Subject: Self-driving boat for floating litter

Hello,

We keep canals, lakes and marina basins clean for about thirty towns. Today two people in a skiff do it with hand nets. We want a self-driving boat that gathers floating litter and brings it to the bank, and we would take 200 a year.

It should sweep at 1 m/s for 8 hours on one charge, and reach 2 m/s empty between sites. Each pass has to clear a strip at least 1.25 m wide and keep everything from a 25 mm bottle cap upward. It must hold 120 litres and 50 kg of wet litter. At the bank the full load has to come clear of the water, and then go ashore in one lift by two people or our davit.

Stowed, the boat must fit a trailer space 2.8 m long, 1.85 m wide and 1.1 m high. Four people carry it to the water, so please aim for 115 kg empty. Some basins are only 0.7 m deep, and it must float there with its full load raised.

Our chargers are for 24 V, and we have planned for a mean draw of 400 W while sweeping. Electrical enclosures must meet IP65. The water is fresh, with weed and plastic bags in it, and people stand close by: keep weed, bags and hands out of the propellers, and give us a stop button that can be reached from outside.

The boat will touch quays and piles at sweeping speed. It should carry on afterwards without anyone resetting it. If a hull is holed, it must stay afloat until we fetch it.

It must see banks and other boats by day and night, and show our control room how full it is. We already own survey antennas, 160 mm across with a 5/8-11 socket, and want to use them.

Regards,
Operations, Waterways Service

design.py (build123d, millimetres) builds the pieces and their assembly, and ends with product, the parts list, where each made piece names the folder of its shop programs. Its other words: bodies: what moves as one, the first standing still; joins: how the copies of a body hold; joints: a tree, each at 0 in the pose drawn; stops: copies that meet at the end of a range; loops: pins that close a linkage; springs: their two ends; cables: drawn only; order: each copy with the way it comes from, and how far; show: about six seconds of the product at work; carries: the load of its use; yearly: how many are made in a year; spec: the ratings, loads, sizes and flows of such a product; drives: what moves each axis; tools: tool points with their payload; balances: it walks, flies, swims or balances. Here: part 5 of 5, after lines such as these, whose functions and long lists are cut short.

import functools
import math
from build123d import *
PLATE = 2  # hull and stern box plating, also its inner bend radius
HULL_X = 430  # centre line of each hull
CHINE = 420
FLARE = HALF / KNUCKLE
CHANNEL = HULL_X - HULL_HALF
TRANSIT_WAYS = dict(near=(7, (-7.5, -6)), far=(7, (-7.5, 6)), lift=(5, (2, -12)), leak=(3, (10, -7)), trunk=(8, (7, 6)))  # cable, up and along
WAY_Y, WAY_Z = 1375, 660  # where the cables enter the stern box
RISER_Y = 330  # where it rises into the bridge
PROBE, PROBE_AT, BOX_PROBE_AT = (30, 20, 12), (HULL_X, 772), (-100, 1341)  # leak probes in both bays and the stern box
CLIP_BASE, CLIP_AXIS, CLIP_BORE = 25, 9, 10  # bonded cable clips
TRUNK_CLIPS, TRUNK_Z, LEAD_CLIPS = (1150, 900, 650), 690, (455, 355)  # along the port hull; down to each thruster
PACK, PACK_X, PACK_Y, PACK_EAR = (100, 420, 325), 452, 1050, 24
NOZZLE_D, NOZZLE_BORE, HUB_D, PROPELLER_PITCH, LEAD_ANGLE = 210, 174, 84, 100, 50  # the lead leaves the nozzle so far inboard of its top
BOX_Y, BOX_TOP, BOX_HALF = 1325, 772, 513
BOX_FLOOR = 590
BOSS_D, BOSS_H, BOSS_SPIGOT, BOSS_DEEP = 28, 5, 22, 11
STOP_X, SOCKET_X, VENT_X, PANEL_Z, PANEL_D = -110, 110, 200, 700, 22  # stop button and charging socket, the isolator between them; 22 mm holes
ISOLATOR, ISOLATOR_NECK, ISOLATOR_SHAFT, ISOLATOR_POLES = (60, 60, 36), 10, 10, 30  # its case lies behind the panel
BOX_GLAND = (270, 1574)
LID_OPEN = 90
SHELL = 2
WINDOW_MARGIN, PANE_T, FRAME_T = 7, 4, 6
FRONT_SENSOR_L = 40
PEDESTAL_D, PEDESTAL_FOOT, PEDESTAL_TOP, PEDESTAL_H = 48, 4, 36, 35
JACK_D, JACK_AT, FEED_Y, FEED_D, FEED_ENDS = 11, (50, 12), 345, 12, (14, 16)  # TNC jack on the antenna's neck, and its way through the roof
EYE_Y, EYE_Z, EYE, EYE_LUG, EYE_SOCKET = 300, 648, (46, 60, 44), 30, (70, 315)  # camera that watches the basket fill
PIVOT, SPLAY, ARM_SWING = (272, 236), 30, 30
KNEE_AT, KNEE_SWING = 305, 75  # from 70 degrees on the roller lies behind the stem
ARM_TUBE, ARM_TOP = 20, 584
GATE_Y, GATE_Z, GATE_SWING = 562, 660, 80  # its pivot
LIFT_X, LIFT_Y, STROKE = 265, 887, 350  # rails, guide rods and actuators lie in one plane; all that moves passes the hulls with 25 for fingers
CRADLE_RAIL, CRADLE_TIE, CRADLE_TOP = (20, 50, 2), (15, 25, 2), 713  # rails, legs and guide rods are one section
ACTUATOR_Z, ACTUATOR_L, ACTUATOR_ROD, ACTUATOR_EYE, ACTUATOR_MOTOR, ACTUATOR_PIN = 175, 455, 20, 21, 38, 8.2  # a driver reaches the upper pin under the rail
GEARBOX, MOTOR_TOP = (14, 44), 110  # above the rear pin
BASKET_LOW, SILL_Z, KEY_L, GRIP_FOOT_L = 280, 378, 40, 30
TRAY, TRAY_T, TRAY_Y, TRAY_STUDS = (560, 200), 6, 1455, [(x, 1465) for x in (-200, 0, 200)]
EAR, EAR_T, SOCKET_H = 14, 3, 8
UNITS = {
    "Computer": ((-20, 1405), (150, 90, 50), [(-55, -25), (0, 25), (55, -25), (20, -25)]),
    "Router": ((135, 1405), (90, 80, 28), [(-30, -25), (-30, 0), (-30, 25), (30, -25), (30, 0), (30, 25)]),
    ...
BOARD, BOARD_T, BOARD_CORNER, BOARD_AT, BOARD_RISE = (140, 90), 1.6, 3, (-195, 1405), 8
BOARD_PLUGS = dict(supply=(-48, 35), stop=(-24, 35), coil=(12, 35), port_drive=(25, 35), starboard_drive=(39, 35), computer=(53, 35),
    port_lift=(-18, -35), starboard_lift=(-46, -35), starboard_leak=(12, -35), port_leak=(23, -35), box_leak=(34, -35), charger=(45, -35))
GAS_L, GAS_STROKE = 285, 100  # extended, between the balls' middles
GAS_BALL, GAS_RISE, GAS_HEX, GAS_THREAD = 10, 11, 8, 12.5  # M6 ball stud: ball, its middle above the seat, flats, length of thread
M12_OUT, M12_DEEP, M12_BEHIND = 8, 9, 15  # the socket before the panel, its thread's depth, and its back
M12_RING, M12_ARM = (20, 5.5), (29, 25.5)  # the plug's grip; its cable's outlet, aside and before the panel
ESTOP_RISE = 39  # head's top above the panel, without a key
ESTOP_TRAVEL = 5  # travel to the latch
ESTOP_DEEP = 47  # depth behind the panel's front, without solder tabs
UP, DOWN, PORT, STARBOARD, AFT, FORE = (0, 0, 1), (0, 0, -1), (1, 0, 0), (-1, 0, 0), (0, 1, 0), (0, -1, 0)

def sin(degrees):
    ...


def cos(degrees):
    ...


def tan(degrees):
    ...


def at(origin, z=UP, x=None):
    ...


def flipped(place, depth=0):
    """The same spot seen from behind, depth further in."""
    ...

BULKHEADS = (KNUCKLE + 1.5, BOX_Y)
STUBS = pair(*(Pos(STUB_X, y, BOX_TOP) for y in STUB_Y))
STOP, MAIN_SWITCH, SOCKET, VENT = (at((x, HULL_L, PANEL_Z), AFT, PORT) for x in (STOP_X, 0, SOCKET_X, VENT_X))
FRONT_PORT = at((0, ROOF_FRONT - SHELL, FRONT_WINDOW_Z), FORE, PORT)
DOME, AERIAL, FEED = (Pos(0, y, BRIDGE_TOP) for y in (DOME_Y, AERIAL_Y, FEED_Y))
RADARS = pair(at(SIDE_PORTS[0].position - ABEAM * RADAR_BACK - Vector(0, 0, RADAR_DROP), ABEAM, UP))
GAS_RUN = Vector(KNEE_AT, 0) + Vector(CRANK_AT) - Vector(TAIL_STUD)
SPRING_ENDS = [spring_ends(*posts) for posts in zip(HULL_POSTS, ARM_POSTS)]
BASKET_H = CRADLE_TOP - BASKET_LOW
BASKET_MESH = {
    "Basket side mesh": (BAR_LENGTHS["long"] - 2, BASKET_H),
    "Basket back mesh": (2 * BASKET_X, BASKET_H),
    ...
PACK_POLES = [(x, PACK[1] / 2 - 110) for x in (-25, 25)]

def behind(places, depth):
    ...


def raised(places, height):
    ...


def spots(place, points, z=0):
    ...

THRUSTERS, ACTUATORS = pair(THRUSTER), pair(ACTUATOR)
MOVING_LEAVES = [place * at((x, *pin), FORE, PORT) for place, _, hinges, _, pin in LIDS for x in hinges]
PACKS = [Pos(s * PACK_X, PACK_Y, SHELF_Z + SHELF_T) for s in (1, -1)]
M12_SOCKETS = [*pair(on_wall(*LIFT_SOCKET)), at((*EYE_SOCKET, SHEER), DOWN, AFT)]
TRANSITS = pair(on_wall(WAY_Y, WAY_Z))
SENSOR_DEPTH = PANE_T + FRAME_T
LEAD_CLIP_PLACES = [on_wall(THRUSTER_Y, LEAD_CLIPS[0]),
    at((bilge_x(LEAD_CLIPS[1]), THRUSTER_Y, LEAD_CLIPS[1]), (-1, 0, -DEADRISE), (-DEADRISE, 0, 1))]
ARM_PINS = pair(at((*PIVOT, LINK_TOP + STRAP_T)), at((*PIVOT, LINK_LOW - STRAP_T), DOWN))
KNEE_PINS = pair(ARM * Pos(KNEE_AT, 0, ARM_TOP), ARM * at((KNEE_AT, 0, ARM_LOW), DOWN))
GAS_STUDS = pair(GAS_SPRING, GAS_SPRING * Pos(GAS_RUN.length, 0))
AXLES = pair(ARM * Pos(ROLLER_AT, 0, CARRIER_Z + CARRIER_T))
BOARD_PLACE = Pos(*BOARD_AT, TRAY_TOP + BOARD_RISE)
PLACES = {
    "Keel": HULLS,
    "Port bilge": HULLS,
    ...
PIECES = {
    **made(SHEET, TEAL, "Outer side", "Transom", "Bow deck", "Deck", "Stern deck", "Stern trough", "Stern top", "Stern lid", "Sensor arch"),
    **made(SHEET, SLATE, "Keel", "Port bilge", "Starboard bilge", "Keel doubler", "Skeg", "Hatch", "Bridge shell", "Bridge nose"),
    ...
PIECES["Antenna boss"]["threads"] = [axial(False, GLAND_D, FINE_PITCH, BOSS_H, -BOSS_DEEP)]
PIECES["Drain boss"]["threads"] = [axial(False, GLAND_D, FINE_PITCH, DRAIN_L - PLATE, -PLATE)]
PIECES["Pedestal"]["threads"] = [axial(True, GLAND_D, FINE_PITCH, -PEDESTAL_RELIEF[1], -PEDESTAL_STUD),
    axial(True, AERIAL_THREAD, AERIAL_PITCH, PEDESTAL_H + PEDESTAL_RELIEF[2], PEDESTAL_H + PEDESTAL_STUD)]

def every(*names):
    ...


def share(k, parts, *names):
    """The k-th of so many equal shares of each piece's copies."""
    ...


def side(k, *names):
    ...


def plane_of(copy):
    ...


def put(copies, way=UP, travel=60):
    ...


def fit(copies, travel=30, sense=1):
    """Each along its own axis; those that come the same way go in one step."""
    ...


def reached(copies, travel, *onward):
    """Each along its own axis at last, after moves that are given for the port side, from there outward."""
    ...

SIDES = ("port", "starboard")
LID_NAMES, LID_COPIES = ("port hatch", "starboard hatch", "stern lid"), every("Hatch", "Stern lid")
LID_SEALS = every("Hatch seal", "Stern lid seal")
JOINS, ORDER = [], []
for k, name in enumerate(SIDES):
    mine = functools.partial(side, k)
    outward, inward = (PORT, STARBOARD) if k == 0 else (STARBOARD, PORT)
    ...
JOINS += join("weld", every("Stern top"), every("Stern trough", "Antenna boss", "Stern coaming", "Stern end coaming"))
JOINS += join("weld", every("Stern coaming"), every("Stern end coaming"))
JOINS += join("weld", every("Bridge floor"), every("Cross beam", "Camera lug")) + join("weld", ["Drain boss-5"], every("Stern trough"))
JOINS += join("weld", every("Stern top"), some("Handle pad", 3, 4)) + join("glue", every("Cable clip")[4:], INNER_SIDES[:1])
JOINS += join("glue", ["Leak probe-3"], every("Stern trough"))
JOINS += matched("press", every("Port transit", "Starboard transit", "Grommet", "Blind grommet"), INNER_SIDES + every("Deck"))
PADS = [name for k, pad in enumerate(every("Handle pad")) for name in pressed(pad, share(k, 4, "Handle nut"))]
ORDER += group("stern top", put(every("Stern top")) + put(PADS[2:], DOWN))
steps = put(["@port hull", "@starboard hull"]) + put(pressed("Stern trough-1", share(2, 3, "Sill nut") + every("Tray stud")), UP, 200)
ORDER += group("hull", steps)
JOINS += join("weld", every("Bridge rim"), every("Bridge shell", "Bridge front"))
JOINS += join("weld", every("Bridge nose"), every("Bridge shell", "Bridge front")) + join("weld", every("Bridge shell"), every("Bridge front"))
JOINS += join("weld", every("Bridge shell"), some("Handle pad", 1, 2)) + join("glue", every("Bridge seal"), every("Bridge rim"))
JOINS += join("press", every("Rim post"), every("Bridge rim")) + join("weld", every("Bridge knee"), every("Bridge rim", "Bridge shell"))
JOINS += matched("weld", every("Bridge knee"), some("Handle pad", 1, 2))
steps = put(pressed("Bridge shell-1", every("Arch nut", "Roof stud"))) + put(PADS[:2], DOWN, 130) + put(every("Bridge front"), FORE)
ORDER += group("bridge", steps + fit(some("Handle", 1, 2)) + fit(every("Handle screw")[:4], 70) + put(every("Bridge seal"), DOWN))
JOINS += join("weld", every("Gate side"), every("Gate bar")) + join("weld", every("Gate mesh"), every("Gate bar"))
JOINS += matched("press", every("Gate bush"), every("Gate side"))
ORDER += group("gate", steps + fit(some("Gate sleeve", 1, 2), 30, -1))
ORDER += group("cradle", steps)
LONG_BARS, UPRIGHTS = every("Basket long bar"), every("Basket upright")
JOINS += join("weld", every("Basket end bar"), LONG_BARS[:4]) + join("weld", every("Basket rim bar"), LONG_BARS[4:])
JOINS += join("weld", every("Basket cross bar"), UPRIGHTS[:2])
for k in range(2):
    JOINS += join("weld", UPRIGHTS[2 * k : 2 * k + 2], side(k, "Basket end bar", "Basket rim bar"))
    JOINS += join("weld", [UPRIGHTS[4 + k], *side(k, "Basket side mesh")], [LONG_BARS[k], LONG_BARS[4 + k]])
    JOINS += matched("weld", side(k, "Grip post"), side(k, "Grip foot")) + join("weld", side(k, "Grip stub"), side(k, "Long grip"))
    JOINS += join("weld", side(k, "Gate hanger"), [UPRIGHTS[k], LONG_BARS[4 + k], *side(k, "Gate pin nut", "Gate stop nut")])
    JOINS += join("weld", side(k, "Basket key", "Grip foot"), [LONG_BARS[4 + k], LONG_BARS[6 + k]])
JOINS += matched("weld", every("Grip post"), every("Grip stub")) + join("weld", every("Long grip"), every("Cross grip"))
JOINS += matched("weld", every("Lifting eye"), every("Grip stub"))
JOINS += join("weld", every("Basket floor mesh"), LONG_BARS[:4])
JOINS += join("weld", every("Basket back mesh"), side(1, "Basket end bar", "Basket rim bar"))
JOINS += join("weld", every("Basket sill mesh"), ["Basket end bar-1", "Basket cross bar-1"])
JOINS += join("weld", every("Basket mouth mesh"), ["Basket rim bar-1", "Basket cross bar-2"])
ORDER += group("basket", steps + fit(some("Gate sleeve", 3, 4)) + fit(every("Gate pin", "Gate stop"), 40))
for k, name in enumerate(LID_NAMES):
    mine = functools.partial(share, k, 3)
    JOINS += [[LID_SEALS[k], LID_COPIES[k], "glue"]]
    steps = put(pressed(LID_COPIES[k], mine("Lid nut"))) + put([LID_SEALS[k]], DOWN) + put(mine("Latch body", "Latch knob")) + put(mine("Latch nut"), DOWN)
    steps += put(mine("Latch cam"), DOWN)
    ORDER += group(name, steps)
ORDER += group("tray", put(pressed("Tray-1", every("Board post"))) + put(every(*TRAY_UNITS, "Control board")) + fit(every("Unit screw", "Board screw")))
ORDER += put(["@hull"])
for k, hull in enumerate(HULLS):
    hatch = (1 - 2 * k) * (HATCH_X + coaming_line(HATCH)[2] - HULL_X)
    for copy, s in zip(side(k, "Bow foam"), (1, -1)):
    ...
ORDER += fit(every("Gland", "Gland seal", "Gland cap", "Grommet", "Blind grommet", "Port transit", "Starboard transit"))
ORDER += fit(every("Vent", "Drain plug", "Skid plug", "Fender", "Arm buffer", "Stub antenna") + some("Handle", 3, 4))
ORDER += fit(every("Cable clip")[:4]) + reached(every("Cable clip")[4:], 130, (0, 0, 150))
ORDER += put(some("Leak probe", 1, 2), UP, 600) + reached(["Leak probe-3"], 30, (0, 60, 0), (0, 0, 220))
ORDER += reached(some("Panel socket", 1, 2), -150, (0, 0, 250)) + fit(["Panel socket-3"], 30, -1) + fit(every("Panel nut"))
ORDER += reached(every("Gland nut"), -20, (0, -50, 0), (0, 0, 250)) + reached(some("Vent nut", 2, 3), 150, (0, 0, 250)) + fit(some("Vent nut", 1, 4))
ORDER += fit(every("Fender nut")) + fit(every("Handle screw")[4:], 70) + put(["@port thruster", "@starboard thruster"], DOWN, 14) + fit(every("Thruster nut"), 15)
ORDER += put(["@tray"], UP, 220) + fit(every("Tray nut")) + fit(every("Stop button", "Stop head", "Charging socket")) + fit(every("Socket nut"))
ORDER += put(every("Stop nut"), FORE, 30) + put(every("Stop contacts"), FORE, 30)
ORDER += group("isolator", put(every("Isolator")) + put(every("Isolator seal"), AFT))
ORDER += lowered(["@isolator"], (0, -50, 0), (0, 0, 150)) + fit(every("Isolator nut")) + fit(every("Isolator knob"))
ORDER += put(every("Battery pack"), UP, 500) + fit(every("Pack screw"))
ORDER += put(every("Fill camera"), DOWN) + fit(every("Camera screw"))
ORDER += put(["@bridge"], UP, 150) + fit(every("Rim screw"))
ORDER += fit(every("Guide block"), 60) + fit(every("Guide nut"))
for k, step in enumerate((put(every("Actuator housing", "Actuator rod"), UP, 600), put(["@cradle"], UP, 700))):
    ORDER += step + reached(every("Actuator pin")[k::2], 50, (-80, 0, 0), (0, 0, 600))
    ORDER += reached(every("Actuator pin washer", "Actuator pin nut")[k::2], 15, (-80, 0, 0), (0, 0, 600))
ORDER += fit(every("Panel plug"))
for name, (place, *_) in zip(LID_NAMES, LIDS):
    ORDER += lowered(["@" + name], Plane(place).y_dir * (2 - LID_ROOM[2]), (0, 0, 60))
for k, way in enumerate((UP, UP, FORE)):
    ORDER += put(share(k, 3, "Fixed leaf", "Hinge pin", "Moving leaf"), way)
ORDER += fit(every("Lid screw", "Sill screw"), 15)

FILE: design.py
for k, name in enumerate(SIDES):
    ORDER += put([f"@{name} root"], plane_of(side(k, "Root stud")[0]).z_dir, 40) + fit(side(k, "Root nut")[:2], 15) + fit(side(k, "Root nut")[2:], 70)
    swung = {"at": ARM_PINS[2 * k].position, "axis": [0, 0, 2 * k - 1], "angle": ARM_SWING / 2}
    ORDER += [{**put([f"@{name} arm"], ((1 - 2 * k) * FLARE, -1, 0), 400)[0], "turn": swung}] + fit(side(k, "Pivot sleeve")) + fit(side(k, "Arm pin"), 40)
    ORDER += reached(side(k, "Arm pin nut"), 20, (-120, 0, 0), (0, -400, 0))
    ORDER += put(side(k, "Arm spring")[:1], DOWN, 20) + put(side(k, "Arm spring")[1:], UP, 30)
ORDER += put(["@basket"], UP, 520)

BASKET = every("Basket end bar", "Basket long bar", "Basket upright", "Basket cross bar", "Basket rim bar", "Grip post", "Grip stub", "Long grip",
    "Cross grip", "Lifting eye", "Basket key", "Grip foot", "Gate hanger", "Gate sleeve", "Gate pin", "Gate pin nut", "Gate stop", "Gate stop nut", *BASKET_MESH)
BODIES = {
    "hull": every("Keel"),
    "cradle": every("Cradle rail", "Cradle tie", "Cradle lug", "Guide rod", "Cradle leg", "Cradle horn", "Side horn", "Basket stop", "Actuator rod")
        + every("Actuator pin", "Actuator pin washer", "Actuator pin nut")[1::2],
    "basket": BASKET,
    "gate": every("Gate side", "Gate bar", "Gate mesh", "Gate bush", "Gate weight", "Weight screw"),
    "stop head": every("Stop head"),
    "isolator knob": every("Isolator knob"),
}
JOINTS = [
    {"name": "lift", "type": "slide", "on": "hull", "moves": "cradle", "at": [0, LIFT_Y, CRADLE_TOP], "axis": UP, "range": [0, STROKE]},
    {"name": "basket", "type": "slide", "on": "cradle", "moves": "basket", "at": [0, LIFT_Y, CRADLE_TOP], "axis": UP, "range": [0, BASKET_H + 50],
        "loose": True},
    {"name": "gate", "type": "hinge", "on": "basket", "moves": "gate", "at": [0, GATE_Y, GATE_Z], "axis": PORT, "range": [0, GATE_SWING], "holds_by": "load"},
    {"name": "stop button", "type": "slide", "on": "hull", "moves": "stop head", "at": (STOP * Pos(0, 0, ESTOP_RISE)).position, "axis": FORE,
        "range": [0, ESTOP_TRAVEL], "holds_by": every("Stop button", "Stop head")},
    {"name": "isolator", "type": "hinge", "on": "hull", "moves": "isolator knob", "at": MAIN_SWITCH.position, "axis": AFT, "range": [0, 90],
        "holds_by": every("Isolator", "Isolator knob")},
]
STOPS = [{"joint": "gate", "at": angle, "between": ["Gate side-1", stop]} for angle, stop in zip((0, GATE_SWING), ("Basket cross bar-1", "Gate sleeve-3"))]
STOPS += [{"joint": "lift", "at": travel, "between": ["Actuator rod-1", "Actuator housing-1"]} for travel in (0, STROKE)]
# The lift runs while the operator holds its key on the remote control. The controller reads each actuator's current, and stops and backs off
# at 0.3 A (130 N) over the running value. On the way down the drivers themselves give no more than 1 A, about 170 N an actuator.
DRIVES = [{"joint": "lift", "by": ["Actuator housing-1", "Actuator rod-1"], "rated": 2000, "peak": 2000, "speed": 12, "brake": True}]
SPRINGS, LOOPS = [], []
for k, name in enumerate(SIDES):
    mine, s = functools.partial(side, k), 1 - 2 * k
    BODIES[f"{name} propeller"] = mine("Propeller", "Thruster rotor")
    BODIES[f"{name} link"] = mine("Crank strap", "Hinge strap", "Link post", "Link rib", "Knee crank", "Knee bush", "Pivot sleeve", "Arm pin",
        "Arm pin nut") + mine("Spring post")[2:] + mine("Spring post nut")[2:] + mine("Gas spring stud")[1:]
    BODIES[f"{name} arm"] = mine("Arm rail", "Root post", "Tip post", "Arm strut", "Tail lug", "Arm mesh", "Knee sleeve", "Knee pin", "Knee pin nut",
        "Gas spring nut", "Roller mast", "Roller carrier", "Carrier gusset", "Mast plug", "Mast bolt", "Mast nut", "Axle bolt", "Axle sleeve",
        "Axle washer", "Axle nut") + mine("Gas spring stud")[:1]
    BODIES[f"{name} gas tube"], BODIES[f"{name} gas rod"] = mine("Gas spring tube"), mine("Gas spring rod")
    tail_ball, crank_ball = (place.position for place in raised(GAS_STUDS[2 * k : 2 * k + 2], GAS_RISE))
    BODIES[f"{name} roller"] = mine("Roller")
    JOINTS += [
        {"name": f"{name} propeller", "type": "hinge", "on": "hull", "moves": f"{name} propeller", "at": THRUSTERS[k].position, "axis": AFT},
        {"name": f"{name} arm", "type": "hinge", "on": "hull", "moves": f"{name} link", "at": [s * PIVOT[0], PIVOT[1], ARM_TOP], "axis": [0, 0, -s],
            "range": [0, ARM_SWING]},
        {"name": f"{name} knee", "type": "hinge", "on": f"{name} link", "moves": f"{name} arm", "at": KNEE_PINS[2 * k].position, "axis": [0, 0, s],
            "range": [0, KNEE_SWING]},
        {"name": f"{name} gas tube", "type": "hinge", "on": f"{name} arm", "moves": f"{name} gas tube", "at": tail_ball, "axis": UP},
        {"name": f"{name} gas rod", "type": "slide", "on": f"{name} gas tube", "moves": f"{name} gas rod", "at": crank_ball,
            "axis": (crank_ball - tail_ball).normalized(), "range": [GAS_L - GAS_STROKE - GAS_RUN.length, GAS_L - GAS_RUN.length]},
        {"name": f"{name} roller", "type": "hinge", "on": f"{name} arm", "moves": f"{name} roller", "at": AXLES[k].position, "axis": UP},
    ]
    LOOPS += [{"between": [f"{name} gas rod", f"{name} link"], "at": crank_ball, "axis": UP}]
    STOPS += [{"joint": f"{name} arm", "at": 0, "between": [mine("Link rib")[0], *mine("Arm buffer")]},
        {"joint": f"{name} arm", "at": ARM_SWING, "between": [*mine("Crank strap"), mine("Arm stop screw")[0]]},
        {"joint": f"{name} knee", "at": 0, "between": [mine("Arm rail")[0], mine("Link rib")[0]]},
        {"joint": f"{name} knee", "at": KNEE_SWING, "between": [mine("Arm rail")[0], *mine("Knee crank")]}]
    DRIVES += [{"joint": f"{name} propeller", "by": mine("Thruster stator", "Thruster rotor"), "rated": 2.8, "peak": 3.7, "speed": 14400}]
    SPRINGS += [{"copy": copy, "from": ["hull", [s * a.X, a.Y, a.Z]], "to": [f"{name} link", [s * b.X, b.Y, b.Z]]}
        for copy, (a, b) in zip(mine("Arm spring"), SPRING_ENDS)]
for k, name in enumerate(LID_NAMES):
    mine = functools.partial(share, k, 3)
    BODIES[name] = [LID_COPIES[k], LID_SEALS[k], *mine("Lid nut", "Lid screw", "Moving leaf", "Latch body", "Latch nut")]
    latches = [f"{name} latch {n + 1}" for n in range(2)]
    pin = Plane(MOVING_LEAVES[2 * k])
    # The stern lid is given to upright, though with the basket down it swings on to the basket's lifting eyes
    JOINTS += [{"name": name, "type": "hinge", "on": "hull", "moves": name, "at": pin.origin, "axis": pin.x_dir, "range": [0, LID_OPEN],
        "after": {latch: 90 for latch in latches}, "holds_by": [mine("Fixed leaf")[0], mine("Moving leaf")[0]]}]
    for latch, barrel, knob, cam in zip(latches, mine("Latch body"), mine("Latch knob"), mine("Latch cam")):
        BODIES[latch] = [knob, cam]
        JOINTS += [{"name": latch, "type": "hinge", "on": name, "moves": latch, "at": plane_of(knob).origin, "axis": UP, "range": [0, 90],
            "holds_by": [barrel, knob]}]


def cable(d, colour, *corners):
    """A cable on the hull, along these corners; each is rounded to a little over three diameters."""
    points = [Vector(corner) for corner in corners]
    ways = [(b - a).normalized() for a, b in zip(points, points[1:])]
    through = [(points[0], ways[0])]
    for corner, before, after in zip(points[1:], ways, ways[1:]):
        setback = CABLE_BEND * d * tan(before.get_angle(after) / 2)
        through += [(corner - before * setback, before), (corner + after * setback, after)]
    return {"d": d, "finish": f"{colour} rubber", "through": [["hull", point, way] for point, way in [*through, (points[-1], ways[-1])]]}


def lead(place, reach):
    """A cable's way out of a socket, straight for so far."""
    return [place.position, (place * Pos(0, 0, reach)).position]


def rising(place, level):
    return lead(place, abs(level - place.position.Z))


def socket(name, k, copy=0):
    _, size, sockets = UNITS[name]
    return PLACES[name][copy] * Pos(*sockets[k], size[2] + SOCKET_H)


def plug(name):
    return BOARD_PLACE * Pos(*BOARD_PLUGS[name], BOARD_T)


def hop(d, colour, start, end, level):
    return cable(d, colour, *rising(start, level), *rising(end, level)[::-1])


def box_to_hull(k, name, inside):
    """From the stern box through its own bore in the transit, to a corner so far inside the hull."""
    up, along = TRANSIT_WAYS[name][1]
    bore = TRANSITS[k] * Pos(up, (1 - 2 * k) * along)
    return [(bore * Pos(0, 0, z)).position for z in (35, -inside)]


def tail(k):
    """The back of a panel socket."""
    return flipped(M12_SOCKETS[k], M12_BEHIND)


def outlet(k):
    """Where the cable leaves the plug in that socket."""
    return M12_SOCKETS[k] * at((-M12_ARM[0], 0, M12_ARM[1]), STARBOARD)


# Supply rails
#   24 V: two packs of 80 Ah in parallel, each with its own 80 A fuse, to the battery junction and the negative bus bar (10 mm2)
#   Charging, 30 A (4 mm2): socket, ideal diode and 40 A fuse to the junction, ahead of the isolator. The boat charges switched off, and the socket's
#     pins are dead. If it is on, the charger's plug bridges the pilot pins on J13, and the controller holds the contactor open and the lift asleep
#   24 V drives, 75 A at top speed, 100 A peak: junction, isolator (turned from outside, on the stern box's back),
#     100 A contactor (16 mm2), a 50 A fuse and 6 mm2 to each thruster drive
#   24 V fused, behind the isolator: converter 10 A, control board 15 A (10 A on the board)
#   12 V, 10 A: converter to router and computer, and on through the sensor trunk to the hub and its sensors
#   5 V, 3 A: made on the control board for its controller and the actuators' Hall sensors
# Thruster motors: one drive each, 3 x 4 mm2 through a gland in the stern box; pulse and fault lines on J4 and J5
# Lift motors and their Hall sensors: drivers U4 and U5, 3.2 A limit, current and fault lines to the controller; J7 and J8 to an M12 socket
#   in each inner side, which takes the actuator's plug, with two pins for each motor lead. Each Hall line is pulled up, filtered and clamped
# Leak probes: J10 to J12. Water on one sends the boat home, and lowers the basket while it is under way; at rest only the key moves the lift
# Contactor coil: Q1, on J2. Stop button: J3; one contact opens the coil, the other the lift drivers' supply
# Computer: RS-485 on J6, Ethernet to the router and, in the trunk, to the hub
# Dome camera, front sensor, two side radars, basket camera and position receiver: one hub port each
# Hub and receiver hang in the bridge; only the trunk and the basket camera's tail come from the hull, each with a loop for a lift of 300
CABLE_BEND, BRIDGE_LEVELS = 3.3, (770, 782, 796)
TRUNK_X, TRUNK_RUN = CHANNEL + PLATE + CLIP_AXIS, (TRUNK_CLIPS[0] + 60, TRUNK_CLIPS[-1] - 40)
LEAD_CORNERS = [(LEAD_CLIP_PLACES[n] * Pos(along, 0, CLIP_AXIS)).position for n, along in ((0, 50), (0, CHINE - 2 - LEAD_CLIPS[0]))]
JACK = (AERIAL * Pos(0, JACK_AT[0], PEDESTAL_H + JACK_AT[1])).position
INLET, POLES = flipped(SOCKET, 24), behind(spots(MAIN_SWITCH, [(0, y * ISOLATOR_POLES / 2) for y in (1, -1)]), PLATE + ISOLATOR[2] + SOCKET_H)
JUNCTION = functools.partial(socket, "Battery junction")
FUSES = functools.partial(socket, "Fuse block")
HUB = functools.partial(socket, "Sensor hub")
CABLES = [
    cable(8, "red", *rising(JUNCTION(2), POLES[0].position.Z), POLES[0].position),
    cable(8, "red", *lead(POLES[1], 35), *rising(socket("Contactor", 0), POLES[1].position.Z)[::-1]),
    hop(8, "red", socket("Contactor", 1), FUSES(9), 695),
    cable(5, "red", *lead(POLES[1], 25), *rising(FUSES(1), POLES[1].position.Z)[::-1]),
    hop(6, "grey", FUSES(3), socket("Converter", 2), 660),
    cable(6, "grey", *rising(FUSES(0), 660), (30, 1468, 660), (-170, 1470, 645), (-225, 1465, 645), *rising(plug("supply"), 645)[::-1]),
    cable(5, "orange", *rising(JUNCTION(3), 680), *lead(INLET * Pos(-4, 0), 30)[::-1]),
    cable(5, "black", *rising(FUSES(2), PANEL_Z), *lead(INLET * Pos(4, 0), 40)[::-1]),
    cable(3, "yellow", *rising(plug("charger"), 740), *lead(INLET * Pos(0, -5), 20)[::-1]),
    hop(5, "grey", socket("Converter", 0), socket("Computer", 2), 750),
    hop(5, "grey", socket("Converter", 1), socket("Router", 4), 655),
    hop(5, "blue", socket("Router", 1), socket("Computer", 3), 680),
    hop(4, "grey", plug("computer"), socket("Computer", 0), 675),
    hop(4, "grey", plug("coil"), socket("Contactor", 2), 675),
    cable(6, "yellow", *rising(plug("stop"), PANEL_Z), *lead(flipped(STOP, ESTOP_DEEP), 22)[::-1]),
    hop(3, "yellow", plug("box_leak"), PLACES["Leak probe"][2] * Pos(0, 0, PROBE[2]), 630),
    cable(8, "blue", *rising(socket("Computer", 1), 700), (200, WAY_Y + 25, 700), *box_to_hull(0, "trunk", 70), *((TRUNK_X, y, TRUNK_Z) for y in TRUNK_RUN),
        (HULL_X, BULKHEADS[0] + 30, WAY_Z), (HULL_X, RISER_Y, WAY_Z), *((x, y, BRIDGE_LEVELS[1]) for x, y in ((HULL_X, RISER_Y), (110, 340), (110, 250))),
        *rising(HUB(3), BRIDGE_LEVELS[1])[::-1]),
    hop(5, "blue", HUB(4), flipped(DOME), BRIDGE_LEVELS[2]),
    cable(5, "blue", *rising(HUB(5), BRIDGE_LEVELS[1]), *lead(flipped(FRONT_PORT, SHELL + SENSOR_DEPTH + 1 - FRAME_T + FRONT_SENSOR_L + SOCKET_H), 20)[::-1]),
    cable(5, "blue", *rising(HUB(1), BRIDGE_LEVELS[0]), *((-120, y, BRIDGE_LEVELS[0]) for y in (200, 290)), *rising(tail(2), BRIDGE_LEVELS[0])[::-1]),
    cable(5, "blue", *lead(outlet(2), 55), *lead(at((0, EYE_Y - EYE[1] / 2, EYE_Z), FORE), 40)[::-1]),
    hop(5, "blue", HUB(0), socket("Position receiver", 1), BRIDGE_LEVELS[2]),
    hop(5, "black", socket("Position receiver", 0), flipped(FEED, FEED_ENDS[1]), BRIDGE_LEVELS[1]),
    cable(5, "black", *rising(FEED * Pos(0, 0, FEED_ENDS[0]), JACK.Z), JACK),
    *(cable(3, "black", *rising(socket("Router", k), 735), *rising(flipped(stub, BOSS_DEEP), 735)[::-1])
        for stub, k in zip(STUBS, (3, 5, 0, 2))),
]
for k, name in enumerate(SIDES):
    s, drive = 1 - 2 * k, functools.partial(socket, "Thruster drive", copy=k)
    plus, minus = (PACKS[k] * Pos(*pole, PACK[2] + SOCKET_H) for pole in PACK_POLES)
    gland, motor = (s * BOX_GLAND[0], BOX_GLAND[1]), ACTUATORS[k] * Pos(ACTUATOR_MOTOR, 0, MOTOR_TOP)
    aside = Vector(-s * sin(LEAD_ANGLE), 0, cos(LEAD_ANGLE))
    entry = at(THRUSTERS[k].position + aside * (NOZZLE_D / 2 - 2), aside)
    CABLES += [
        cable(7, "red", *rising(JUNCTION(1 - k), 705), (s * 170, TRAY_Y - 5, 705), *box_to_hull(k, ("near", "far")[k], abs(plus.position.X) - CHANNEL),
            *rising(plus, 685)[::-1]),
        cable(7, "black", *rising(FUSES(6 - k), (690, 725)[k]), *box_to_hull(k, ("far", "near")[k], abs(minus.position.X) - CHANNEL), *rising(minus, 685)[::-1]),
        hop(6, "red", FUSES(10 - 2 * k), drive(0), (670, 685)[k]),
        hop(6, "black", FUSES(7 - 3 * k), drive(1), (660, 725)[k]),
        hop(4, "grey", plug(f"{name}_drive"), drive(3), (675, 655)[k]),
        cable(9.5, "black", *rising(drive(2), 675), (*gland, 675), (*gland, BOX_FLOOR - 55), *((s * p.X, p.Y, p.Z) for p in LEAD_CORNERS),
            *lead(entry, 20)[::-1]),
        cable(5, "grey", *rising(plug(f"{name}_lift"), (660, 655)[k]), *box_to_hull(k, "lift", 26), *lead(tail(k), 25)[::-1]),
        cable(5, "grey", *lead(outlet(k), 30), *lead(motor, 60)[::-1]),
        cable(3, "yellow", *rising(plug(f"{name}_leak"), 655), (s * 200, BOX_Y + 20, 655), *box_to_hull(k, "leak", 50),
            (s * (CHANNEL + 50), PROBE_AT[1] + 50, BOX_FLOOR), *rising(PLACES["Leak probe"][k] * Pos(0, 0, PROBE[2]), BOX_FLOOR)[::-1]),
        cable(5, "blue", *rising(HUB(7 - k), BRIDGE_LEVELS[0]), *lead(flipped(RADARS[k], SOCKET_H), 30)[::-1]),
    ]

product = {
    "name": "Self-driving litter-collecting catamaran",
    "yearly": 200,
    "pieces": PIECES,
    "bodies": BODIES,
    "joins": JOINS,
    "joints": JOINTS,
    "stops": STOPS,
    "loops": LOOPS,
    "springs": SPRINGS,
    "drives": DRIVES,
    "cables": CABLES,
    "order": ORDER,
    "balances": True,  # it swims, level within a degree; ashore it rests on its skids, 9 degrees bow down
    "tools": [{"on": "Basket floor mesh-1", "at": [0, LIFT_Y, BASKET_LOW], "payload_kg": 50}],
    "carries": [{"on": LONG_BARS[:4], "newtons": 490}],
    "show": [
        {"move": {"port propeller": 720, "starboard propeller": 720, "gate": 60}, "seconds": 1, "steady": True},
        {"move": {"port propeller": 1080, "starboard propeller": 1440, "starboard arm": 28, "starboard roller": 540}, "seconds": 1},
        {"move": {"port propeller": 1800, "starboard propeller": 1800, "starboard arm": 0, "port arm": 28, "port roller": -540}, "seconds": 1},
        {"move": {"port propeller": 2160, "starboard propeller": 2160, "port arm": 0, "starboard arm": 0, "starboard knee": 55, "starboard roller": 180},
            "seconds": 0.8},
        {"move": {"port propeller": 1800, "starboard propeller": 1800, "starboard arm": 0, "starboard knee": 0, "gate": 0}, "seconds": 0.7},
        {"move": {"lift": STROKE}, "seconds": 1.4},
        {"move": {"lift": 0}, "seconds": 1},
    ],
    "spec": {
        "size": [1660, 2500, None],
        "grams": 115000,
        "volts": 24,
        "watts": 400,  # mean draw when sweeping at 1 m/s; 1900 at top speed
        "ip": 65,
        "run_hours": 8,
        "work": [{"drive": "lift", "by": "motor", "out": "lift", "travel": STROKE, "newtons": 490, "rated": 2000}],
    },
}
